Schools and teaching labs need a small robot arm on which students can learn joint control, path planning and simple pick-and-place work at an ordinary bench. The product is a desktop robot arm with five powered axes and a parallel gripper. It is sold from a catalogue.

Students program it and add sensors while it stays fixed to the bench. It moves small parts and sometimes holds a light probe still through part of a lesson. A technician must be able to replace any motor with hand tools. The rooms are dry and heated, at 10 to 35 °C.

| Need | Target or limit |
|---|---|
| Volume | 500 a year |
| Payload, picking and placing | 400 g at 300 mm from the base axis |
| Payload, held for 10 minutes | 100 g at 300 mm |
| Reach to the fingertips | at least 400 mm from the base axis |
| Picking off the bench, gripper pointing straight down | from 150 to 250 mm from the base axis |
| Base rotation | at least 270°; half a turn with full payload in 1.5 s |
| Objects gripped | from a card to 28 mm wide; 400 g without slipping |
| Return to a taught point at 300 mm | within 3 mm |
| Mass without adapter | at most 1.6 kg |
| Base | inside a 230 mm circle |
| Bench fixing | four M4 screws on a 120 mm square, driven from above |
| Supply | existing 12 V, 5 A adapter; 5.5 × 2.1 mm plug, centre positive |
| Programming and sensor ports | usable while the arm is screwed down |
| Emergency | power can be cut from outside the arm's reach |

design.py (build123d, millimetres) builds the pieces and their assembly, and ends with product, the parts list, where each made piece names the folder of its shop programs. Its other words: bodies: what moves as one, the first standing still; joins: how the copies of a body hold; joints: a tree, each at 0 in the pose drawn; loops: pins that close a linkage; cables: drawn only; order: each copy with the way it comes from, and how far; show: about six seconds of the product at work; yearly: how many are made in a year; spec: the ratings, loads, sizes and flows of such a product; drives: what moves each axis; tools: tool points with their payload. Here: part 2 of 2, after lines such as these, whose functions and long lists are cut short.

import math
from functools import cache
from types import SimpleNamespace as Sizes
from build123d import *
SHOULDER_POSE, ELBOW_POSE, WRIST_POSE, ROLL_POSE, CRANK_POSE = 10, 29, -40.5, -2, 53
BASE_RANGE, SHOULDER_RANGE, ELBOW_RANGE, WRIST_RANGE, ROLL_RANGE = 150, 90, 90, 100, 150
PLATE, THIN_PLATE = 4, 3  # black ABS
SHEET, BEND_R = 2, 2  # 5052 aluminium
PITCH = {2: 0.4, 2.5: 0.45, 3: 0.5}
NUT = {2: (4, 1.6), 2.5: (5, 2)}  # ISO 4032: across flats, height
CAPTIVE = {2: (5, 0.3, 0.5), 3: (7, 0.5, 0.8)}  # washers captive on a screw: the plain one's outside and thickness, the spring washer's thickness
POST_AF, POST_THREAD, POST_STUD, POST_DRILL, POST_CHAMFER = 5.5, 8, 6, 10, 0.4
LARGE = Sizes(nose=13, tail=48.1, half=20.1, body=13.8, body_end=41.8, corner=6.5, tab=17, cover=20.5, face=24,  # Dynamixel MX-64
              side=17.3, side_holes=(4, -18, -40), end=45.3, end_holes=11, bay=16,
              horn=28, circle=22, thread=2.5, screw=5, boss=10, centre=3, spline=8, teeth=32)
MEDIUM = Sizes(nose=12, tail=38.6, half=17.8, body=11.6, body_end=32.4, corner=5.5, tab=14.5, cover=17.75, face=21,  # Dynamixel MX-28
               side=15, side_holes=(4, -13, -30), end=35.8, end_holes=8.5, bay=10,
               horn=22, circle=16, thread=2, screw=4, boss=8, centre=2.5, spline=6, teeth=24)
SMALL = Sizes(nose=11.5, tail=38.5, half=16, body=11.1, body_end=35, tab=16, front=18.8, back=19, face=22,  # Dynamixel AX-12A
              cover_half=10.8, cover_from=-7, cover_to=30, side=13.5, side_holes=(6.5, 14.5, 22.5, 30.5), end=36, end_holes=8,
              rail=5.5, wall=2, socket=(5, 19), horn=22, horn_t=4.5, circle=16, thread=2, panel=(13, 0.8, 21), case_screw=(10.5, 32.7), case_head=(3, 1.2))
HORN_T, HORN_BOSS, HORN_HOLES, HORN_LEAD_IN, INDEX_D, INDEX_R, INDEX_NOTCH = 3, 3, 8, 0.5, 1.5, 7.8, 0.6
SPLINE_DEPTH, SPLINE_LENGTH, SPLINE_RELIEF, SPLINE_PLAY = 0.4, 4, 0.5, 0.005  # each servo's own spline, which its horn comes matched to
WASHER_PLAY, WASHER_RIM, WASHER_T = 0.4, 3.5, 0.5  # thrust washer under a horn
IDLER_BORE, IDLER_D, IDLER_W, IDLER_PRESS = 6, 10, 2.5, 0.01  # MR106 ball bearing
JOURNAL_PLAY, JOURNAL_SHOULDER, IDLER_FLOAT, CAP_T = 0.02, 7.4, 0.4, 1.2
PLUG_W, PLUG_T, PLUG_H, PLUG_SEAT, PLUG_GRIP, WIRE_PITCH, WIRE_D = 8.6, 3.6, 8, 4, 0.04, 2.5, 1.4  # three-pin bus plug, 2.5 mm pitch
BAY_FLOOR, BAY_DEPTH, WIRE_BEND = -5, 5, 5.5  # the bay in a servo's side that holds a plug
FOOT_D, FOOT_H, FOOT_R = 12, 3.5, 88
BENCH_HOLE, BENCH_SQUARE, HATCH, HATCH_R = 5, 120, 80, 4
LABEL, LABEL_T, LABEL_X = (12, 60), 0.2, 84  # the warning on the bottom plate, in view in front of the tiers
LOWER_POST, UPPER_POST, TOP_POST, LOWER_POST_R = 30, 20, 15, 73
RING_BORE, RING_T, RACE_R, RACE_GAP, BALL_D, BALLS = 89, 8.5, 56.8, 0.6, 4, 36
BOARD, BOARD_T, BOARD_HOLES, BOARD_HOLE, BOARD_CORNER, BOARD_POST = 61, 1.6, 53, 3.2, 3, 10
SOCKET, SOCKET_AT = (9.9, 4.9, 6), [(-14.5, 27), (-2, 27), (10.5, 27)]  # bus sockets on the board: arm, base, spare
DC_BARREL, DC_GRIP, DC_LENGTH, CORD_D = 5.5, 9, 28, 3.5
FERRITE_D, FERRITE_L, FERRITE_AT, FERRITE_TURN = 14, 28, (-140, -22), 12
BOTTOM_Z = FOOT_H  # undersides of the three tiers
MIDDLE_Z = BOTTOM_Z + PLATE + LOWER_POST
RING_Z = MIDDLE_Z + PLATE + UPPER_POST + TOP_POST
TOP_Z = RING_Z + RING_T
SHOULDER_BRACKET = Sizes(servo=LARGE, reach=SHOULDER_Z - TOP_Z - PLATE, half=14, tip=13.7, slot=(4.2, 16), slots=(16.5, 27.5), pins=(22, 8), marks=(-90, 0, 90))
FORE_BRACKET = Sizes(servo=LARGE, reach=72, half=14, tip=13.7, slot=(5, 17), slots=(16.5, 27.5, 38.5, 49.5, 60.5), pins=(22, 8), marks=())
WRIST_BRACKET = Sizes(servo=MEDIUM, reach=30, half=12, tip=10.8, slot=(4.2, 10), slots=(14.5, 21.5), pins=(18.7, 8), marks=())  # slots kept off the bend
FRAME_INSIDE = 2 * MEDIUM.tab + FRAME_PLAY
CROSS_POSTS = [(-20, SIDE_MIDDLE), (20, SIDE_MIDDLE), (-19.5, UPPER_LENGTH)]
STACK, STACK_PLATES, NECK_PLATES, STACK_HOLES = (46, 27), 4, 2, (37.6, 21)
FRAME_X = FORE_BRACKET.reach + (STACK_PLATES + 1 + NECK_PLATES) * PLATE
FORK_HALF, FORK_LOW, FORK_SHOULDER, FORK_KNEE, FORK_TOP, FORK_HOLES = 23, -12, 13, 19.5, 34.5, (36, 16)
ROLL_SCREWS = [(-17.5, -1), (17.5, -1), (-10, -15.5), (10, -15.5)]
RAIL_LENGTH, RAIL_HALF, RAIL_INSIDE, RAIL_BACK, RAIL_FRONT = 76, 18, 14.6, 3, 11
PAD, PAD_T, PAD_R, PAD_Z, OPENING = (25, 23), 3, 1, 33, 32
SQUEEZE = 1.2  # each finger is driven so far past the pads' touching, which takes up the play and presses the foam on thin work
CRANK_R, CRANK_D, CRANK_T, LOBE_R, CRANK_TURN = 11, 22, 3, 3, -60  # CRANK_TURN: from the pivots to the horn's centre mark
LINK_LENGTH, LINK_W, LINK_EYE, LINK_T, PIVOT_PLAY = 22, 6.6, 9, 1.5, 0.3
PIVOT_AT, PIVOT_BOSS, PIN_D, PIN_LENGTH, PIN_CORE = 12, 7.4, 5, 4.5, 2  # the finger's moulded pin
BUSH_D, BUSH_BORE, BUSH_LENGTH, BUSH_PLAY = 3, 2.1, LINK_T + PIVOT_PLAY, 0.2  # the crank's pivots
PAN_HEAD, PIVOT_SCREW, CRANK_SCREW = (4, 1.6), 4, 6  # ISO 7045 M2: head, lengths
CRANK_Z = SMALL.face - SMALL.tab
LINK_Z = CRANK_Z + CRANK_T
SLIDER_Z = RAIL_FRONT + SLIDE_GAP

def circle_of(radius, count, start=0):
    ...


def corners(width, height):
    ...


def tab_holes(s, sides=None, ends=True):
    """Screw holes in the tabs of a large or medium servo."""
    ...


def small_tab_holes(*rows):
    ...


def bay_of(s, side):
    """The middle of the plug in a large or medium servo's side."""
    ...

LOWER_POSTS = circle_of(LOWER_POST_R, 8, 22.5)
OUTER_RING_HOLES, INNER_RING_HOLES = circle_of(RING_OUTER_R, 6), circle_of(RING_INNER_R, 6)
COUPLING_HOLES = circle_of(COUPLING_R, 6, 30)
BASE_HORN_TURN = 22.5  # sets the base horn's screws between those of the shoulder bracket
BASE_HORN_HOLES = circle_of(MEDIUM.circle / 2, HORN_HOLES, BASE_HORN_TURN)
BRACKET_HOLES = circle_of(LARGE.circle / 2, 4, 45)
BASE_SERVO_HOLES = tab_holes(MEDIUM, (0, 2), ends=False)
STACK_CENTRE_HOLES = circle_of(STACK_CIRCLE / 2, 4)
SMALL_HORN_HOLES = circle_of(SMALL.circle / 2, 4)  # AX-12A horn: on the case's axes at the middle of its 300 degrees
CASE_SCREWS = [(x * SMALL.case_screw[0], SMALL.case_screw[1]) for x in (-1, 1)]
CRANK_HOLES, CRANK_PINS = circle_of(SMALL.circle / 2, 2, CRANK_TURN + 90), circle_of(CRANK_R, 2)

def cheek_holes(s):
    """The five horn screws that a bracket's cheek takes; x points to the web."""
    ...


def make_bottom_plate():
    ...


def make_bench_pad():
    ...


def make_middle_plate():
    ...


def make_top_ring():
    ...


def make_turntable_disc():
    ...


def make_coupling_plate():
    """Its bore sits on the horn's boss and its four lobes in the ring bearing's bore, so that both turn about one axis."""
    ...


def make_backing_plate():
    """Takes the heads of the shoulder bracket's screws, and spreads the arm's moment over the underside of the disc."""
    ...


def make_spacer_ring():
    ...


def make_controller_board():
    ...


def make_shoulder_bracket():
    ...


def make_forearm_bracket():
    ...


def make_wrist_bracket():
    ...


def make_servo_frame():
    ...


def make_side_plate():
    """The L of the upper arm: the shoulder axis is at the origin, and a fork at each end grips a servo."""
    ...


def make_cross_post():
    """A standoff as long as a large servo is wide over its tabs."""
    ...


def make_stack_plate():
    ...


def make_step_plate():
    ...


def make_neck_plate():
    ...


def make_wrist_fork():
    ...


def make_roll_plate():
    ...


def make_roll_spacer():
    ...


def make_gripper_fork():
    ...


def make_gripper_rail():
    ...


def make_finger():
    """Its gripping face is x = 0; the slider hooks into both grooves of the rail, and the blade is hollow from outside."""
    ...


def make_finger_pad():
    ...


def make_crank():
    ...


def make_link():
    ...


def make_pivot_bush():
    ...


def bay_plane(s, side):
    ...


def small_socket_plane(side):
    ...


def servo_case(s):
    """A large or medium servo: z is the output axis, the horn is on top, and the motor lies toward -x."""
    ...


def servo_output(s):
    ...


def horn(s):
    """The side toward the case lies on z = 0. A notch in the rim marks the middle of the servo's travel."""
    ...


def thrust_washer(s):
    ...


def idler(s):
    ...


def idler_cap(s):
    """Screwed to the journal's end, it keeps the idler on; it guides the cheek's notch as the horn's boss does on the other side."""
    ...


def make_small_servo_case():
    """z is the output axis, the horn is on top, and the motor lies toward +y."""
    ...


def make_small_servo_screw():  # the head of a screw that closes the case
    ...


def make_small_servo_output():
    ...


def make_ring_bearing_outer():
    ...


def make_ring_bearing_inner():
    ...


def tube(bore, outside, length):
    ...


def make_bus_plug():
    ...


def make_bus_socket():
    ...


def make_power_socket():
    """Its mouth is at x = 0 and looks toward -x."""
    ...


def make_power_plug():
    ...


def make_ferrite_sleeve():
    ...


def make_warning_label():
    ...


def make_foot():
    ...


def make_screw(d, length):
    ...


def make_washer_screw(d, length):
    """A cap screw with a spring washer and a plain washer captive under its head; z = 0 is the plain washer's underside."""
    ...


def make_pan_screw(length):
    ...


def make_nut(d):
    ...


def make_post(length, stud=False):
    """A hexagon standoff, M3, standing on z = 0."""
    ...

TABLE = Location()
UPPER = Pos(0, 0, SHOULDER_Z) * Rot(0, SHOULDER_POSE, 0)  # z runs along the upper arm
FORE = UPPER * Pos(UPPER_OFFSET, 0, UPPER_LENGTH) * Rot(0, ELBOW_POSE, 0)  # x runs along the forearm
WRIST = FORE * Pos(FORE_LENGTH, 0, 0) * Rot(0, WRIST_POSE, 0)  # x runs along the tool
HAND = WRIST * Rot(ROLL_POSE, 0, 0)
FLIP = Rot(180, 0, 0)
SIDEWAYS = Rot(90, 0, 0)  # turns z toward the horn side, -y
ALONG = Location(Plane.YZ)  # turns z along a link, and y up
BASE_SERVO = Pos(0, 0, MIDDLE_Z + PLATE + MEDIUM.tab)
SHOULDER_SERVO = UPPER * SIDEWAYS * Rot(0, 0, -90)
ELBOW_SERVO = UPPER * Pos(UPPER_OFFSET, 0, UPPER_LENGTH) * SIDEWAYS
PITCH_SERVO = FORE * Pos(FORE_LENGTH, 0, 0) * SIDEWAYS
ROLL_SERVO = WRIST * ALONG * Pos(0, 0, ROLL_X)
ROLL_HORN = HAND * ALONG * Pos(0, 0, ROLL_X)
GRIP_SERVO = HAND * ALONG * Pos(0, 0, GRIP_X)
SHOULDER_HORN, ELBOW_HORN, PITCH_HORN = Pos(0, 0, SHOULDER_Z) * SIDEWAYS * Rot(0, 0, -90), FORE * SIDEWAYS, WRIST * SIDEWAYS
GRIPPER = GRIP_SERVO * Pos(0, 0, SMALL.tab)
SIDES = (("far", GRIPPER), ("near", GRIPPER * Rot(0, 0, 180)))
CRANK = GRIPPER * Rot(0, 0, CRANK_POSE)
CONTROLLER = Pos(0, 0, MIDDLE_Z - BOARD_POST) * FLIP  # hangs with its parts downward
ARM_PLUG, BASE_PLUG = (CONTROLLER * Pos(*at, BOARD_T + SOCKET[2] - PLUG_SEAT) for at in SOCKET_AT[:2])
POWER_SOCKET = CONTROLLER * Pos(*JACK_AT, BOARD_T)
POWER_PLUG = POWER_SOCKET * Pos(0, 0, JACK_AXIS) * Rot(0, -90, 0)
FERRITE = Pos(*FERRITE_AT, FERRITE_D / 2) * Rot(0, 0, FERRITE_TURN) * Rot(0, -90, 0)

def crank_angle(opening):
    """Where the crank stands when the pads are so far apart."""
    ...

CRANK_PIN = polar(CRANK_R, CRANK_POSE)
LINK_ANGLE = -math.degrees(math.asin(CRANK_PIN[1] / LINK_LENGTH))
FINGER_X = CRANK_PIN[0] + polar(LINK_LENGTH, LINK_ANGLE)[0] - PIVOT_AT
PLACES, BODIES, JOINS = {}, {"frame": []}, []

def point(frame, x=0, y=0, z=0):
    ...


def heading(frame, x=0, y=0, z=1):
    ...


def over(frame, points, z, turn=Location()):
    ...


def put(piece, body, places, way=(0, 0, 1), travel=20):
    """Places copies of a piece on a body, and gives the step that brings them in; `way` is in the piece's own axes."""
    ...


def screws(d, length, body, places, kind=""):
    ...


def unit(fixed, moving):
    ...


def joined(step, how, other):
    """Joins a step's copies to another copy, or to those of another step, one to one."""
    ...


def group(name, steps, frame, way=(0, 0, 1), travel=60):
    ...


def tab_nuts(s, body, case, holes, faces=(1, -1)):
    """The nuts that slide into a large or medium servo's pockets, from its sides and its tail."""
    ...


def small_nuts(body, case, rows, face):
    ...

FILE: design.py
def geared_servo(size, s, body, case, moved, horn_at, sockets=(-1, 1)):
    """A large or medium servo with its thrust washer, horn, centre screw and plugs."""
    steps = [unit(put(f"{size} servo case", body, case), put(f"{size} servo output", moved, horn_at)),
             put(f"{size} thrust washer", body, case * Pos(0, 0, s.face - HORN_T - WASHER_T - 0.05)),
             put(f"{size} horn", moved, horn_at * Pos(0, 0, s.face - HORN_T)),
             screws(s.centre, 8, moved, horn_at * Pos(0, 0, s.face + HORN_BOSS), " bright" * (s is LARGE))]
    for side in sockets:
        plug = joined(put("Bus plug", body, case * Location(bay_plane(s, side))), "press", steps[0]["put"][0])
        steps.append({"put": plug["put"], "path": [[(PLUG_SEAT + 0.3) * v for v in heading(case)], [15 * v for v in heading(case, 0, side, 0)]]})
    return steps


def idler_set(name, size, s, body, moved, horn_at):
    back = horn_at * FLIP
    seat, end = back * Pos(0, 0, s.face - IDLER_W), back * Pos(0, 0, s.face + IDLER_FLOAT)
    disc = put(f"{size} idler", moved, seat)
    bearing = unit(joined(put("Idler bearing outer ring", moved, seat), "press", disc), put("Idler bearing inner ring", body, seat))
    return [*group(f"{name} idler", [disc, bearing], back, travel=20), put(f"{size} idler cap", body, end),
            screws(3, 8, body, end * Pos(0, 0, CAP_T), " bright")]


def web_of(b, horn_at):
    return horn_at * Location(Plane((b.reach, 0, 0), x_dir=(0, 0, 1), z_dir=(-1, 0, 0)))


def cheek_screws(s, body, horn_at):
    return [screws(s.thread, s.screw, body, over(side, cheek_holes(s), s.face + SHEET)) for side in (horn_at, horn_at * FLIP)]


def small_servo(body, case, moved, horn_at, sockets):
    closed = unit(put("Small servo case", body, case), put("Small servo screw", body, over(case, CASE_SCREWS, SMALL.tab - SMALL.case_head[1])))
    steps = [unit(closed, put("Small servo output", moved, horn_at))]
    plugs = put("Bus plug", body, [case * Location(small_socket_plane(side)) for side in sockets])
    return steps + [joined(plugs, "press", steps[0]["put"][0])]


def deck_steps():
    middle, horn_face = Pos(0, 0, MIDDLE_Z), BASE_SERVO * Pos(0, 0, MEDIUM.face)
    servo = geared_servo("Medium", MEDIUM, "frame", BASE_SERVO, "turntable", BASE_SERVO * Rot(0, 0, BASE_HORN_TURN), (1,))
    servo += tab_nuts(MEDIUM, "frame", BASE_SERVO, BASE_SERVO_HOLES, (-1,))
    return [put("Middle plate", "frame", middle), *group("base servo", servo, TABLE, travel=20),
            screws(2.5, 10, "frame", over(middle, BASE_SERVO_HOLES, 0, FLIP)),
            put("Board post", "frame", over(middle, corners(BOARD_HOLES, BOARD_HOLES), 0, FLIP)),
            screws(3, 8, "frame", over(middle, corners(BOARD_HOLES, BOARD_HOLES), PLATE)),
            put("Lower post", "frame", over(middle, LOWER_POSTS, -LOWER_POST), (0, 0, -1)), screws(3, 10, "frame", over(middle, LOWER_POSTS, PLATE)),
            put("Coupling plate", "turntable", horn_face), screws(2, 5, "turntable", over(horn_face, BASE_HORN_HOLES, THIN_PLATE))]


def turntable_steps():
    """The ring bearing goes over the coupling plate's lobes with its posts loose on the deck; they are screwed down once it has found the servo's axis."""
    middle, ring, top = Pos(0, 0, MIDDLE_Z), Pos(0, 0, RING_Z), Pos(0, 0, TOP_Z)
    bearing = [put("Top ring", "frame", top), unit(put("Ring bearing outer ring", "frame", ring, (0, 0, -1)), put("Ring bearing inner ring", "turntable", ring)),
               put("Top post", "frame", over(ring, OUTER_RING_HOLES, -TOP_POST, Rot(0, 0, 20)), (0, 0, -1)),
               screws(3, 18, "frame", over(top, OUTER_RING_HOLES, PLATE)), put("Upper post", "frame", over(middle, OUTER_RING_HOLES, PLATE), (0, 0, -1))]
    disc = [put("Turntable disc", "turntable", top), put("Shoulder bracket", "turntable", web_of(SHOULDER_BRACKET, SHOULDER_HORN)),
            put("Backing plate", "turntable", top * Pos(0, 0, -SHEET), (0, 0, -1)), screws(2.5, 12, "turntable", over(top, BRACKET_HOLES, -SHEET, FLIP))]
    return [*group("ring", bearing, TABLE), put("Spacer ring", "turntable", top * Pos(0, 0, -SHEET - THIN_PLATE)), *group("disc", disc, TABLE),
            screws(3, 10, "turntable", over(top, INNER_RING_HOLES, PLATE)), screws(3, 12, "turntable", over(top, COUPLING_HOLES, PLATE)),
            screws(3, 12, "frame", over(middle, OUTER_RING_HOLES, 0, FLIP), " with washers")]


def stand_steps():
    bottom = Pos(0, 0, BOTTOM_Z)
    board = [put("Controller board", "frame", CONTROLLER)]
    sockets = put("Bus socket", "frame", over(CONTROLLER, SOCKET_AT, BOARD_T))
    board += [joined(sockets, "solder", "Controller board-1"), joined(put("Power socket", "frame", POWER_SOCKET), "solder", "Controller board-1"),
              joined(put("Bus plug", "frame", [ARM_PLUG, BASE_PLUG]), "press", sockets)]
    return [*group("controller", board, CONTROLLER, travel=40), screws(3, 6, "frame", over(CONTROLLER, corners(BOARD_HOLES, BOARD_HOLES), BOARD_T)),
            put("Bottom plate", "frame", bottom, (0, 0, -1)), screws(3, 10, "frame", over(bottom, LOWER_POSTS, 0, FLIP)),
            joined(put("Bench pad", "frame", over(bottom, corners(BENCH_SQUARE, BENCH_SQUARE), -THIN_PLATE), (0, 0, -1)), "glue", "Bottom plate-1"),
            joined(put("Foot", "frame", over(bottom, circle_of(FOOT_R, 8, 22.5), 0), (0, 0, -1)), "glue", "Bottom plate-1"),
            joined(put("Warning label", "frame", bottom * Pos(LABEL_X, 0, PLATE)), "glue", "Bottom plate-1")]


def upper_arm_steps():
    s, side, holes = LARGE, UPPER * SIDEWAYS, tab_holes(LARGE, (1,))
    steps = [put("Side plate", "upper arm", side * Pos(0, 0, -s.tab - PLATE))]
    for name, case, moved, horn_at in (("shoulder", SHOULDER_SERVO, "turntable", SHOULDER_HORN), ("elbow", ELBOW_SERVO, "forearm", ELBOW_HORN)):
        servo = geared_servo("Large", s, "upper arm", case, moved, horn_at) + tab_nuts(s, "upper arm", case, holes)
        steps += [*group(f"{name} servo", servo, case), screws(2.5, 10, "upper arm", over(case * FLIP, holes, s.tab + PLATE)),
                  *idler_set(name, "Large", s, "upper arm", moved, horn_at)]
    steps += [put("Cross post", "upper arm", over(side, CROSS_POSTS, -s.tab)), screws(3, 10, "upper arm", over(side, CROSS_POSTS, -s.tab - PLATE, FLIP)),
              put("Side plate", "upper arm", side * Pos(0, 0, s.tab)), screws(3, 10, "upper arm", over(side, CROSS_POSTS, s.tab + PLATE)),
              screws(2.5, 10, "upper arm", over(SHOULDER_SERVO, holes, s.tab + PLATE) + over(ELBOW_SERVO, holes, s.tab + PLATE))]
    return [*group("upper arm", steps, TABLE), *cheek_screws(s, "turntable", SHOULDER_HORN)]


def forearm_steps():
    s, along, web = MEDIUM, FORE * ALONG, FORE_BRACKET.reach
    face, holes = web + STACK_PLATES * PLATE, tab_holes(MEDIUM, ())
    servo = geared_servo("Medium", s, "forearm", PITCH_SERVO, "wrist", PITCH_HORN) + tab_nuts(s, "forearm", PITCH_SERVO, holes)
    servo += idler_set("wrist", "Medium", s, "forearm", "wrist", PITCH_HORN)
    steps = [put("Forearm bracket", "forearm", web_of(FORE_BRACKET, ELBOW_HORN)),
             *(put("Stack plate", "forearm", along * Pos(0, 0, web + k * PLATE)) for k in range(STACK_PLATES)),
             screws(2.5, 25, "forearm", over(along, corners(*STACK_HOLES), face)),
             put("Nut M2.5", "forearm", over(along, corners(*STACK_HOLES), web - SHEET, FLIP * Rot(0, 0, 90))),
             put("Step plate", "forearm", along * Pos(0, 0, face)),
             *(put("Neck plate", "forearm", along * Pos(0, 0, face + (k + 1) * PLATE)) for k in range(NECK_PLATES)),
             put("Servo frame", "forearm", along * Pos(0, 0, FRAME_X)),
             screws(2.5, 40, "forearm", over(along, STACK_CENTRE_HOLES, FRAME_X + SHEET)),
             put("Nut M2.5", "forearm", over(along, STACK_CENTRE_HOLES, web - SHEET, FLIP)),
             *group("pitch servo", servo, along),
             *(screws(2.5, 8, "forearm", over(side, holes, FRAME_INSIDE / 2 + SHEET)) for side in (PITCH_SERVO, PITCH_SERVO * FLIP))]
    return [*group("forearm", steps, along), *cheek_screws(LARGE, "forearm", ELBOW_HORN)]


def wrist_steps():
    along, web = WRIST * ALONG, WRIST_BRACKET.reach
    servo = small_servo("wrist", ROLL_SERVO, "hand", ROLL_HORN, (-1, 1)) + small_nuts("wrist", ROLL_SERVO, (1, 2, 3), -1)
    steps = [put("Wrist bracket", "wrist", web_of(WRIST_BRACKET, PITCH_HORN)),
             *(put("Wrist fork", "wrist", along * Pos(0, 0, web + k * THIN_PLATE)) for k in range(2)),
             screws(2, 8, "wrist", over(along, corners(*FORK_HOLES), web + 2 * THIN_PLATE), " bright"),
             *group("roll servo", servo, along), screws(2, 10, "wrist", over(along, small_tab_holes(1, 2, 3), web, FLIP))]
    return [*group("wrist", steps, along), *cheek_screws(MEDIUM, "wrist", PITCH_HORN)]


def hand_steps():
    horn_face = ROLL_HORN * Pos(0, 0, SMALL.face)
    servo = [*small_servo("hand", GRIP_SERVO, "crank", GRIP_SERVO * Rot(0, 0, CRANK_POSE + CRANK_TURN), (-1,)),
             *small_nuts("hand", GRIP_SERVO, (0, 1, 2, 3), -1), *small_nuts("hand", GRIP_SERVO, (0, 3), 1),
             put("Gripper fork", "hand", horn_face * Pos(0, 0, 2 * THIN_PLATE), (0, 0, -1)),
             screws(2, 8, "hand", over(horn_face, small_tab_holes(0, 1, 2, 3), 2 * THIN_PLATE, FLIP))]
    return [put("Roll plate", "hand", horn_face), screws(2, 6, "hand", over(horn_face, SMALL_HORN_HOLES, THIN_PLATE)),
            put("Roll spacer", "hand", horn_face * Pos(0, 0, THIN_PLATE)), *group("gripper servo", servo, horn_face),
            *(put("Nut M2", "hand", horn_face * Pos(x, y, -NUT[2][1]), (math.copysign(1, x), 0, 0), 12) for x, y in ROLL_SCREWS),
            screws(2, 12, "hand", over(horn_face, ROLL_SCREWS, 3 * THIN_PLATE), " with washers"),
            put("Gripper rail", "hand", GRIPPER), screws(2, 8, "hand", over(GRIPPER, small_tab_holes(0, 3), RAIL_BACK))]


def gripper_steps():
    """The bush and its screw keep each link flat on the crank; so held, it can't drop off the finger's long pin."""
    steps = [put("Crank", "crank", CRANK * Pos(0, 0, CRANK_Z)), put("Crank screw", "crank", over(CRANK, CRANK_HOLES, LINK_Z))]
    for name, side in SIDES:
        body, place, pivot = f"{name} finger", side * Pos(FINGER_X, 0, 0), side * Pos(*CRANK_PIN, LINK_Z)
        finger = put("Finger", body, place)
        parts = [finger, joined(put("Finger pad", body, place * Pos(0, 0, PAD_Z) * Rot(0, -90, 0)), "glue", finger),
                 put("Link", f"{name} link", pivot * Pos(0, 0, PIVOT_PLAY / 2) * Rot(0, 0, LINK_ANGLE), (0, 0, -1))]
        steps += [*group(body, parts, side, (1, 0, 0)), put("Pivot bush", "crank", pivot, travel=45),
                  put("Pivot screw", "crank", pivot * Pos(0, 0, BUSH_LENGTH), travel=45)]
    return steps


ORDER = [*deck_steps(), *turntable_steps(), *stand_steps(), *upper_arm_steps(), *forearm_steps(), *wrist_steps(), *hand_steps(), *gripper_steps(),
         joined(put("Power plug", "frame", POWER_PLUG, travel=60), "press", "Power socket-1"), put("Ferrite sleeve", "frame", FERRITE, (1, 0, 0))]


# ---------------------------------------------------------------- leads

def lead(start, route, end):
    """The three wires of a bus lead, from plug to plug. start, end: (body, plug's place); route: (body, frame, points), and a
    point's fourth figure draws the wires closer together."""
    (first, plug_a), (last, plug_b) = start, end
    stops = [(first, Vector(point(plug_a, z=PLUG_H)), WIRE_PITCH),
             *((body, Vector(point(frame, *p[:3])), (*p, WIRE_PITCH)[3]) for body, frame, points in route for p in points),
             (last, Vector(point(plug_b, z=PLUG_H)), WIRE_PITCH)]
    chords = [b[1] - a[1] for a, b in zip(stops, stops[1:])]
    ways = [Vector(heading(plug_a)), *((a / a.length ** 2 + b / b.length ** 2).normalized() for a, b in zip(chords, chords[1:])), -Vector(heading(plug_b))]
    for k, end_way, chord in ((1, ways[0], chords[0]), (-2, ways[-1], chords[-1])):  # each plug is left on a circular arc
        ways[k] = chord.normalized() * 2 * end_way.dot(chord.normalized()) - end_way
    across = [Vector(heading(plug_a, 1, 0, 0))]
    for a, b in zip(ways, ways[1:]):
        across.append(across[-1] - (a + b) * (across[-1].dot(b) / (1 + a.dot(b))))
    goal = Vector(heading(plug_b, 1, 0, 0))
    twist = math.degrees(math.atan2(across[-1].cross(goal).dot(ways[-1]), across[-1].dot(goal)))  # each wire joins like pins
    run = [sum(c.length for c in chords[1:min(k, len(chords) - 1)]) for k in range(len(stops))]
    across = [v.rotate(Axis((0, 0, 0), way), twist * s / run[-1]) for v, way, s in zip(across, ways, run)]
    return [{"d": WIRE_D, "finish": "black rubber",
             "through": [[body, [round(c, 2) for c in at + v * (wire * pitch)], [round(c, 3) for c in way]] for (body, at, pitch), way, v in zip(stops, ways, across)]}
            for wire in (-1, 0, 1)]


def bay(body, s, case, side):
    return body, case * Location(bay_plane(s, side))


def out_of_bay(body, s, case, side):
    """The point where a lead has turned out of a servo's side."""
    x, y = bay_of(s, side)
    return body, case, [(x, y + side * WIRE_BEND, BAY_FLOOR - PLUG_SEAT + PLUG_H + WIRE_BEND, WIRE_D + 0.1)]


def between_bays(start, route, end):
    return lead(bay(*start), [out_of_bay(*start), *route, out_of_bay(*end)], bay(*end))


CABLES = [
    # 1: controller to base servo, under the board and up through the middle plate
    *lead(("frame", BASE_PLUG),
          [("frame", TABLE, [(-2, -20.5, 9), (-5, 0, 9), (-10.5, 26, 11, 2), (-12, 39, 22, 1.5), (-12, 41, 39, 1.5), (-13, 38, 52, 1.5), (-19, 27, 60, 1.5)]),
           out_of_bay("frame", MEDIUM, BASE_SERVO, 1)],
          bay("frame", MEDIUM, BASE_SERVO, 1)),
    # 2: controller to shoulder, beside lead 1, with a loop under the turntable, through its slot, and with a second loop behind the arm
    *lead(("frame", ARM_PLUG),
          [("frame", TABLE, [(-14.5, -20.5, 9), (-15.5, 0, 9), (-17.5, 26, 11, 2), (-18, 39, 22, 1.5), (-18, 41, 39, 1.5), (-21, 43, 55, 1.5), (-32, 41, 62, 2),
                             (-44, 31, 56), (-52, 15, 48), (-54, -1, 47), (-50, -14, 53), (-40, -18, 65, 2)]),
           ("turntable", TABLE, [(-37, -18, 78, 1.5), (-37, -18.5, 90, 1.5), (-42, -17, 110), (-51, -12, 123), (-63, -8, 130), (-66, -5, 140), (-56, -3, 147)]),
           ("upper arm", UPPER, [(-38, -4, 19), (-26, -4.5, 26)]), out_of_bay("upper arm", LARGE, SHOULDER_SERVO, -1)],
          bay("upper arm", LARGE, SHOULDER_SERVO, -1)),
    # 3: shoulder to elbow, between the side plates and round their heel
    *between_bays(("upper arm", LARGE, SHOULDER_SERVO, 1),
                  [("upper arm", UPPER, [(24.5, -4, 36, 1.5), (23.5, -2, 47, 2), (12, 0, 58), (-5, 0, 69), (-22, 0, 77, 2), (-30, 0, 92, 2), (-31, 0, 108, 2), (-25, 0, 124, 2),
                                         (-13, 0, 138, 2), (-9, 0, 155, 2), (-3, 0, 168, 2), (8, -2, 172, 2), (17, -4, 167, 2)])],
                  ("upper arm", LARGE, ELBOW_SERVO, 1)),
    # 4: elbow to wrist pitch, in an S through the long bracket and under the stack
    *between_bays(("upper arm", LARGE, ELBOW_SERVO, -1),
                  [("forearm", FORE, [(-7, -3, -37), (7, -2, -38), (19, 0, -29), (25, 2, -12), (29, 3, 5), (40, 4, 13), (51, 4, 8), (56, 3, -9, 2), (70, 2, -18, 1.6),
                                      (86, 2, -18, 1.6), (102, 2, -22, 1.6), (111, -1, -25, 1.5), (118, -4, -21.5, 1.5)])],
                  ("forearm", MEDIUM, PITCH_SERVO, -1)),
    # 5: wrist pitch to wrist roll, through the servo frame and in a loop below the joint
    *lead(bay("forearm", MEDIUM, PITCH_SERVO, 1),
          [out_of_bay("forearm", MEDIUM, PITCH_SERVO, 1),
           ("forearm", FORE, [(118.8, -4, 20, 1.5), (113.8, -3.5, 22.3, 1.5), (109.3, -3, 20.3, 1.5), (107.2, -2.5, 15.6, 1.5), (107.1, -2.5, 13.5, 1.5),
                              (107.3, -3.5, -6, 1.5), (105.5, -7, -19, 1.5), (108, -9, -32, 2), (122, -9, -41), (138, -8, -38)]),
           ("wrist", WRIST, [(-4, -7, -24, 2), (12, -6, -19, 2), (20, -5, -7, 2), (21, -5, 7, 2), (24, -5, 16)])],
          ("wrist", ROLL_SERVO * Location(small_socket_plane(-1)))),
    # 6: wrist roll to gripper, in a loop beside the wrist. The slack that takes it round the roll plates' nuts hangs on the far side
    *lead(("wrist", ROLL_SERVO * Location(small_socket_plane(1))),
          [("wrist", WRIST, [(24, 5, 16), (21.5, 8, 7, 2), (23.5, 15, -4, 2), (25, 18, -17, 2), (25.5, 12, -29, 2), (22.5, -1, -33, 2), (24.5, -15, -31),
                             (31, -27, -26), (41, -35, -16), (51, -34, -2, 2), (61, -28, 12, 2)]),
           ("hand", HAND, [(69, -20, 18.5), (73, -11, 19)])],
          ("hand", GRIP_SERVO * Location(small_socket_plane(-1)))),
    {"d": CORD_D, "finish": "black rubber",
     "through": [["frame", point(POWER_PLUG, z=DC_LENGTH), heading(POWER_PLUG)], ["frame", [-92, -15.5, 14.5], [-0.97, -0.05, -0.24]],
                 *(["frame", point(FERRITE, z=way * FERRITE_L / 2), heading(FERRITE)] for way in (-1, 1))]},
]


def copies(piece, shape):
    return [place * shape for place in PLACES[piece]]


if __name__ == "__main__":
    assembly = Compound(children=[
        *copies("Bottom plate", make_bottom_plate()),  # Bottom plate
        *copies("Bench pad", make_bench_pad()),  # Bench pad
        *copies("Middle plate", make_middle_plate()),  # Middle plate
        *copies("Top ring", make_top_ring()),  # Top ring
        *copies("Turntable disc", make_turntable_disc()),  # Turntable disc
        *copies("Coupling plate", make_coupling_plate()),  # Coupling plate
        *copies("Spacer ring", make_spacer_ring()),  # Spacer ring
        *copies("Backing plate", make_backing_plate()),  # Backing plate
        *copies("Controller board", make_controller_board()),  # Controller board
        *copies("Shoulder bracket", make_shoulder_bracket()),  # Shoulder bracket
        *copies("Side plate", make_side_plate()),  # Side plate
        *copies("Forearm bracket", make_forearm_bracket()),  # Forearm bracket
        *copies("Stack plate", make_stack_plate()),  # Stack plate
        *copies("Step plate", make_step_plate()),  # Step plate
        *copies("Neck plate", make_neck_plate()),  # Neck plate
        *copies("Servo frame", make_servo_frame()),  # Servo frame
        *copies("Wrist bracket", make_wrist_bracket()),  # Wrist bracket
        *copies("Wrist fork", make_wrist_fork()),  # Wrist fork
        *copies("Roll plate", make_roll_plate()),  # Roll plate
        *copies("Roll spacer", make_roll_spacer()),  # Roll spacer
        *copies("Gripper fork", make_gripper_fork()),  # Gripper fork
        *copies("Gripper rail", make_gripper_rail()),  # Gripper rail
        *copies("Crank", make_crank()),  # Crank
        *copies("Link", make_link()),  # Link
        *copies("Pivot bush", make_pivot_bush()),  # Pivot bush
        *copies("Finger", make_finger()),  # Finger
        *copies("Finger pad", make_finger_pad()),  # Finger pad
        *copies("Large horn", horn(LARGE)),  # Large horn
        *copies("Medium horn", horn(MEDIUM)),  # Medium horn
        *copies("Large thrust washer", thrust_washer(LARGE)),  # Large thrust washer
        *copies("Medium thrust washer", thrust_washer(MEDIUM)),  # Medium thrust washer
        *copies("Large idler", idler(LARGE)),  # Large idler
        *copies("Medium idler", idler(MEDIUM)),  # Medium idler
        *copies("Large idler cap", idler_cap(LARGE)),  # Large idler cap
        *copies("Medium idler cap", idler_cap(MEDIUM)),  # Medium idler cap
        *copies("Large servo case", servo_case(LARGE)),  # Large servo case
        *copies("Large servo output", servo_output(LARGE)),  # Large servo output
        *copies("Medium servo case", servo_case(MEDIUM)),  # Medium servo case
        *copies("Medium servo output", servo_output(MEDIUM)),  # Medium servo output
        *copies("Small servo case", make_small_servo_case()),  # Small servo case
        *copies("Small servo screw", make_small_servo_screw()),  # Small servo screw
        *copies("Small servo output", make_small_servo_output()),  # Small servo output
        *copies("Ring bearing outer ring", make_ring_bearing_outer()),  # Ring bearing outer ring
        *copies("Ring bearing inner ring", make_ring_bearing_inner()),  # Ring bearing inner ring
        *copies("Idler bearing outer ring", tube(JOURNAL_SHOULDER + 0.1, IDLER_D, IDLER_W)),  # Idler bearing outer ring
        *copies("Idler bearing inner ring", tube(IDLER_BORE, JOURNAL_SHOULDER, IDLER_W)),  # Idler bearing inner ring
        *copies("Lower post", make_post(LOWER_POST)),  # Lower post
        *copies("Upper post", make_post(UPPER_POST)),  # Upper post
        *copies("Top post", make_post(TOP_POST, stud=True)),  # Top post
        *copies("Cross post", make_cross_post()),  # Cross post
        *copies("Board post", make_post(BOARD_POST)),  # Board post
        *copies("Foot", make_foot()),  # Foot
        *copies("Warning label", make_warning_label()),  # Warning label
        *copies("Bus plug", make_bus_plug()),  # Bus plug
        *copies("Bus socket", make_bus_socket()),  # Bus socket
        *copies("Power socket", make_power_socket()),  # Power socket
        *copies("Power plug", make_power_plug()),  # Power plug
        *copies("Ferrite sleeve", make_ferrite_sleeve()),  # Ferrite sleeve
        *copies("Pivot screw", make_pan_screw(PIVOT_SCREW)),  # Pivot screw
        *copies("Crank screw", make_pan_screw(CRANK_SCREW)),  # Crank screw
        *copies("Nut M2", make_nut(2)),  # Nut M2
        *copies("Nut M2.5", make_nut(2.5)),  # Nut M2.5
        *copies("Screw M2x4", make_screw(2, 4)),  # Screw M2x4
        *copies("Screw M2x5", make_screw(2, 5)),  # Screw M2x5
        *copies("Screw M2x6", make_screw(2, 6)),  # Screw M2x6
        *copies("Screw M2x8", make_screw(2, 8)),  # Screw M2x8
        *copies("Screw M2x8 bright", make_screw(2, 8)),  # Screw M2x8 bright
        *copies("Screw M2x10", make_screw(2, 10)),  # Screw M2x10
        *copies("Screw M2x12 with washers", make_washer_screw(2, 12)),  # Screw M2x12 with washers
        *copies("Screw M2.5x5", make_screw(2.5, 5)),  # Screw M2.5x5
        *copies("Screw M2.5x8", make_screw(2.5, 8)),  # Screw M2.5x8
        *copies("Screw M2.5x10", make_screw(2.5, 10)),  # Screw M2.5x10
        *copies("Screw M2.5x12", make_screw(2.5, 12)),  # Screw M2.5x12
        *copies("Screw M2.5x25", make_screw(2.5, 25)),  # Screw M2.5x25
        *copies("Screw M2.5x40", make_screw(2.5, 40)),  # Screw M2.5x40
        *copies("Screw M3x6", make_screw(3, 6)),  # Screw M3x6
        *copies("Screw M3x8", make_screw(3, 8)),  # Screw M3x8
        *copies("Screw M3x8 bright", make_screw(3, 8)),  # Screw M3x8 bright
        *copies("Screw M3x10", make_screw(3, 10)),  # Screw M3x10
        *copies("Screw M3x12", make_screw(3, 12)),  # Screw M3x12
        *copies("Screw M3x12 with washers", make_washer_screw(3, 12)),  # Screw M3x12 with washers
        *copies("Screw M3x18", make_screw(3, 18)),  # Screw M3x18
    ])


def made(folder, material, finish, **more):
    return {"folder": folder, "material": material, "finish": finish, **more}


def plastic(folder, material="ABS"):
    return made(folder, material, BLACK)


def bracket(folder, **more):
    return made(folder, "aluminium 5052-H32", ANODISED, **more)


def thread(d, at, start, end, male=False):
    return {"male": male, "d": d, "pitch": PITCH[d], "from": [*at, start], "to": [*at, end]}


def tapped(d, holes, depth):
    return [thread(d, at, 0, depth) for at in holes]


def washer_screw(d, length):
    return {"bought": f"socket cap screw M{d} x {length} with captive spring washer and plain washer", "material": "steel", "finish": "blackened steel",
            "threads": [thread(d, (0, 0), 0, sum(CAPTIVE[d][1:]) - length, True)]}


def post(length, stud=False):
    threads = [thread(3, (0, 0), length, max(length - POST_THREAD, 0))]
    threads += [thread(3, (0, 0), 0, -POST_STUD, True)] if stud else [thread(3, (0, 0), 0, POST_THREAD)]
    return {"bought": f"hexagon standoff M3 x {length}, {'male' if stud else 'female'}-female, {POST_AF} across flats, black anodised aluminium",
            "material": "aluminium", "finish": ANODISED, "threads": threads}


def servo_pieces(size, s, name, grams, horn_set, idler_set):
    end, journal, holes = s.face - HORN_T + SPLINE_LENGTH + SPLINE_RELIEF, -s.face - IDLER_FLOAT, circle_of(s.circle / 2, HORN_HOLES)
    bright = {"material": "aluminium", "finish": "aluminium"}
    return {f"{size} servo case": {"bought": name, "material": "PA6-GF30", "finish": SERVO_BLACK, "grams": grams - 2.5,
                                   "threads": [thread(3, (0, 0), journal, journal + 8)]},
            f"{size} servo output": {"bought": name, "material": "steel", "finish": "steel", "grams": 2.5, "threads": [thread(s.centre, (0, 0), end, end - 8)]},
            f"{size} horn": {"bought": f"servo horn of the Robotis set {horn_set}, supplied with the servo", **bright, "threads": tapped(s.thread, holes, HORN_T)},
            f"{size} thrust washer": {"bought": f"thrust washer of the Robotis set {horn_set}, supplied with the servo", "material": "acetal", "finish": BLACK},
            f"{size} idler": {"bought": f"idler disc of the Robotis set {idler_set}", **bright, "threads": tapped(s.thread, holes, IDLER_W)},
            f"{size} idler cap": {"bought": f"cap of the Robotis set {idler_set}", **bright}}


def drive(joint, size, number, stall, rpm):
    """A servo holds a fifth of its stall torque for long."""
    return {"joint": joint, "by": [f"{size} servo case-{number}", f"{size} servo output-{number}"], "rated": stall / 5, "peak": stall, "speed": 6 * rpm, "brake": False}


def hinge(name, on, moves, frame, axis, reach=None, pose=0):
    return {"name": name, "type": "hinge", "on": on, "moves": moves, "at": point(frame), "axis": heading(frame, *axis),
            **({"range": [-reach - pose, reach - pose]} if reach else {})}


BLACK, SERVO_BLACK, ANODISED = "#1b1b1b plastic", "#2b2a29 plastic", "#17171a anodised"
SMALL_SERVO = "bus servo Dynamixel AX-12A, 12 V, 254:1 gears, 1.5 N m, with potentiometer and driver"
RING_BEARING = "turntable ball bearing 140 x 89 x 8.5, aluminium rings"
IDLER_BEARING = "ball bearing MR106, 6 x 10 x 2.5, of an idler set"

FINGER_TRAVEL = [PAD_T - SQUEEZE - FINGER_X, PAD_T + OPENING / 2 - FINGER_X]
GRIP_LIMIT = 0.75  # N m, stored in the gripper servo: half its stall torque, which spares the rail
AXES = ("base", "shoulder", "elbow", "wrist pitch", "wrist roll", "gripper")
PICK_AND_PLACE = [  # the six axes, and seconds
    (-45, -10, -10, 40, 0, -24, 0.8),  # turn and open
    (-45, 0, -4, 95, 0, -24, 0.8),  # reach down
    (-45, 0, -4, 95, 0, 30, 0.4),  # grip
    (-45, -40, -25, 70, 0, 30, 0.8),  # lift
    (110, -30, -50, 90, 90, 30, 1.3),  # swing round
    (110, 24, -45, 112, 90, 30, 1),  # set down, further out
    (110, 24, -45, 112, 90, -24, 0.4),  # let go
    (110, -10, -30, 80, 90, -24, 0.5),  # rise
    (0, 0, 0, 0, 0, 0, 1.2),
]

product = {
    "name": "Desktop servo robot arm with parallel gripper",
    "yearly": 500,
    "pieces": {
        "Bottom plate": plastic("bottom_plate"), "Middle plate": plastic("middle_plate"), "Top ring": plastic("top_ring"),
        "Turntable disc": plastic("turntable_disc"), "Bench pad": plastic("bench_pad"), "Spacer ring": plastic("spacer_ring"),
        "Side plate": plastic("side_plate"), "Stack plate": plastic("stack_plate"), "Step plate": plastic("step_plate"),
        "Neck plate": plastic("neck_plate"), "Wrist fork": plastic("wrist_fork"), "Roll plate": plastic("roll_plate"),
        "Roll spacer": plastic("roll_spacer"), "Gripper fork": plastic("gripper_fork"),
        "Gripper rail": plastic("gripper_rail"), "Finger": plastic("finger"),
        "Link": plastic("link", "acetal (POM)"),
        "Coupling plate": bracket("coupling_plate", threads=tapped(3, COUPLING_HOLES, THIN_PLATE)), "Backing plate": bracket("backing_plate"),
        "Crank": bracket("crank", threads=tapped(2, CRANK_PINS, CRANK_T)), "Pivot bush": made("pivot_bush", "brass C360", "brass"),
        "Finger pad": made("finger_pad", "foam", "#4b4642 rubber"),
        "Shoulder bracket": bracket("shoulder_bracket", threads=tapped(LARGE.thread, circle_of(LARGE.circle / 2, HORN_HOLES), SHEET)),
        "Forearm bracket": bracket("forearm_bracket"),
        "Wrist bracket": bracket("wrist_bracket", threads=tapped(2, corners(*FORK_HOLES), SHEET)),
        "Servo frame": bracket("servo_frame"),
        "Cross post": made("cross_post", "aluminium 6061-T6", ANODISED, threads=post(2 * LARGE.tab)["threads"]),
        "Controller board": made("controller_board", "FR4", "green"),
        **servo_pieces("Large", LARGE, "bus servo Dynamixel MX-64, 12 V, 200:1 gears, 6 N m, with magnetic encoder and driver", 126, "HN05-N102", "HN05-I101"),
        **servo_pieces("Medium", MEDIUM, "bus servo Dynamixel MX-28, 12 V, 193:1 gears, 2.5 N m, with magnetic encoder and driver", 72, "HN07-N101", "HN07-I101"),
        "Small servo case": {"bought": SMALL_SERVO, "material": "PA6-GF30", "finish": SERVO_BLACK, "grams": 52},
        "Small servo screw": {"bought": SMALL_SERVO, "material": "steel", "finish": "zinc steel", "grams": 0.05},
        "Small servo output": {"bought": SMALL_SERVO, "material": "acetal", "finish": BLACK, "grams": 3,
                               "threads": [thread(SMALL.thread, at, SMALL.face, SMALL.face - SMALL.horn_t + 0.1) for at in SMALL_HORN_HOLES]},
        "Ring bearing outer ring": {"bought": RING_BEARING, "material": "aluminium", "finish": "#2c2c2e anodised", "grams": 105},
        "Ring bearing inner ring": {"bought": RING_BEARING, "material": "aluminium", "finish": "#2c2c2e anodised", "grams": 95,
                                    "threads": tapped(3, INNER_RING_HOLES, RING_T)},
        "Idler bearing outer ring": {"bought": IDLER_BEARING, "material": "bearing steel", "finish": "steel", "grams": 0.4},
        "Idler bearing inner ring": {"bought": IDLER_BEARING, "material": "bearing steel", "finish": "steel", "grams": 0.2},
        "Lower post": post(LOWER_POST), "Upper post": post(UPPER_POST), "Top post": post(TOP_POST, True),
        "Board post": post(BOARD_POST),
        "Foot": {"bought": "FOOT 12x3.5"},
        "Warning label": {"bought": "self-adhesive vinyl label 60 x 12, printed 'Screw to bench before use'", "material": "PVC", "finish": "#f2c200 plastic", "grams": 0.2},
        "Bus plug": {"bought": "3-pin crimp plug Molex 5264, 2.5 mm pitch, 3 A, of a servo lead", "material": "PA6", "finish": "#f2ecdc plastic", "grams": 0.4},
        "Bus socket": {"bought": "3-pin board socket Molex 5267, 2.5 mm pitch, 3 A", "material": "PA6", "finish": "#f2ecdc plastic", "grams": 0.4},
        "Power socket": {"bought": "DC barrel socket CUI PJ-102AH for a 5.5 x 2.1 plug, for boards, 24 V 5 A", "material": "PBT", "finish": "black plastic", "grams": 1.7},
        "Power plug": {"bought": "DC plug 5.5 x 2.1 on the cord of a 12 V 5 A adapter", "material": "PVC", "finish": "black plastic", "grams": 5},
        "Ferrite sleeve": {"bought": "ferrite sleeve 14 x 28 on the adapter's cord", "material": "ferrite", "finish": "black plastic", "grams": 10},
        "Pivot screw": {"bought": f"ISO7045 M2x{PIVOT_SCREW}", "finish": "zinc steel"},
        "Crank screw": {"bought": f"ISO7045 M2x{CRANK_SCREW}", "finish": "blackened steel"},
        "Screw M2x12 with washers": washer_screw(2, 12), "Screw M3x12 with washers": washer_screw(3, 12),
        "Nut M2": {"bought": "ISO4032 M2", "finish": "zinc steel"}, "Nut M2.5": {"bought": "ISO4032 M2.5", "finish": "zinc steel"},
        **{f"Screw {size}": {"bought": f"ISO4762 {size}", "finish": "blackened steel"} for size in ("M2x5", "M2x6", "M2x8", "M2x10", "M3x6", "M3x8", "M3x10", "M3x12", "M3x18")},
        **{f"Screw {size}": {"bought": f"ISO4762 {size.split()[0]}", "finish": "zinc steel"}
           for size in ("M2x4", "M2x8 bright", "M2.5x5", "M2.5x8", "M2.5x10", "M2.5x12", "M2.5x25", "M2.5x40", "M3x8 bright")},
    },
    "bodies": BODIES,
    # Three kinds of "press" join: the idler bearings are pressed into their discs; a bus plug is held by a ramp in its socket, and the power
    # plug by the socket's spring contacts
    # The finger pads, feet and warning label are self-adhesive, and the bench pads are solvent-cemented.
    # Screws and nuts take a thread locker that is safe on ABS, and the rail's grooves silicone grease
    "joins": JOINS,
    "joints": [
        hinge("base", "frame", "turntable", Pos(0, 0, TOP_Z), (0, 0, 1), BASE_RANGE),
        hinge("shoulder", "turntable", "upper arm", UPPER, (0, 1, 0), SHOULDER_RANGE, SHOULDER_POSE),
        hinge("elbow", "upper arm", "forearm", FORE, (0, 1, 0), ELBOW_RANGE, ELBOW_POSE),
        hinge("wrist pitch", "forearm", "wrist", WRIST, (0, 1, 0), WRIST_RANGE, WRIST_POSE),
        hinge("wrist roll", "wrist", "hand", ROLL_SERVO * Pos(0, 0, SMALL.face), (0, 0, 1), ROLL_RANGE, ROLL_POSE),
        {**hinge("gripper", "hand", "crank", CRANK * Pos(0, 0, CRANK_Z), (0, 0, 1)),
         "range": [round(crank_angle(gap) - CRANK_POSE, 1) for gap in (OPENING, -2 * SQUEEZE)]},
        *(hinge(f"{name} link", "crank", f"{name} link", side * Pos(*CRANK_PIN, LINK_Z + BUSH_LENGTH / 2), (0, 0, 1)) for name, side in SIDES),
        *({"name": f"{name} finger", "type": "slide", "on": "hand", "moves": f"{name} finger", "at": point(side, FINGER_X + PIVOT_AT, 0, SLIDER_Z),
           "axis": heading(side, 1, 0, 0), "range": FINGER_TRAVEL} for name, side in SIDES),
    ],
    "loops": [{"between": [f"{name} link", f"{name} finger"], "at": point(side, FINGER_X + PIVOT_AT, 0, LINK_Z + BUSH_LENGTH / 2), "axis": heading(side)}
              for name, side in SIDES],
    "drives": [drive("base", "Medium", 1, 2.5, 55), drive("shoulder", "Large", 1, 6, 63), drive("elbow", "Large", 2, 6, 63),
               drive("wrist pitch", "Medium", 2, 2.5, 55), drive("wrist roll", "Small", 1, 1.5, 59), {**drive("gripper", "Small", 2, 1.5, 59), "peak": GRIP_LIMIT}],
    # The arm carries loads only when it is screwed to the bench: four M4 screws with washers, through the bottom plate and the bench pads.
    # Standing free it runs empty, and isn't stretched out: with the tool within 250 mm, its centre of mass stays inside the feet in every pose.
    "tools": [{"on": "Gripper rail-1", "at": point(GRIPPER, z=PAD_Z), "payload_kg": 0.4}],
    # Supply: an outside adapter gives 12 V, 5 A through the cord, the power socket and a 5 A fuse.
    # The controller makes 5 V, 0.15 A in all, for its processor and headers, and from that 3.3 V, 0.05 A for the radio socket.
    # The servos hang on two 12 V branches. Each has a slow 3 A fuse in a holder, no larger than the 3 A of the servo maker's plugs.
    # Each servo holds its own motor bridge and angle sensor, and takes ground, 12 V and data from one of two parallel sockets.
    # A lead carries all the servos beyond it (amperes at rated torque, and at stall of the servo that it reaches):
    #   base branch, lead 1: controller to base (MX-28)      0.3, 1.4
    #   arm branch, lead 2: controller to shoulder (MX-64)   2.5, 4.1
    #   lead 3: shoulder to elbow (MX-64)                    1.7, 4.1
    #   lead 4: elbow to wrist pitch (MX-28)                 0.9, 1.4
    #   lead 5: wrist pitch to wrist roll (AX-12A)           0.6, 1.5
    #   lead 6: wrist roll to gripper (AX-12A)               0.3, 0.8 at its torque limit
    # Holding the payload at 300 mm takes about 3 A from the arm branch. Its fuse passes the short peaks of a move, and opens on a lasting overload
    # before the plugs overheat. The adapter can't feed all stall torques at once (13 A), so the program ramps each move and watches the servos' loads.
    # There is no brake, fan or stop button: the adapter's mains plug, outside the arm's reach, cuts the drives, and the arm then sinks.
    "cables": CABLES,
    "order": ORDER,
    "show": [{"move": dict(zip(AXES, pose)), "seconds": seconds} for *pose, seconds in PICK_AND_PLACE],
    "spec": {"grams": 1400, "volts": 12, "watts": 60,
             "work": [{"drive": "gripper", "by": "motor", "out": "far finger", "travel": OPENING / 2 + SQUEEZE, "newtons": 9, "rated": 1500}],
             "loads": [{"joint": "gripper", "newton_metres": GRIP_LIMIT}, {"on": "Gripper rail-1", "newtons": 8, "way": [0, 0, -1]}]},
}
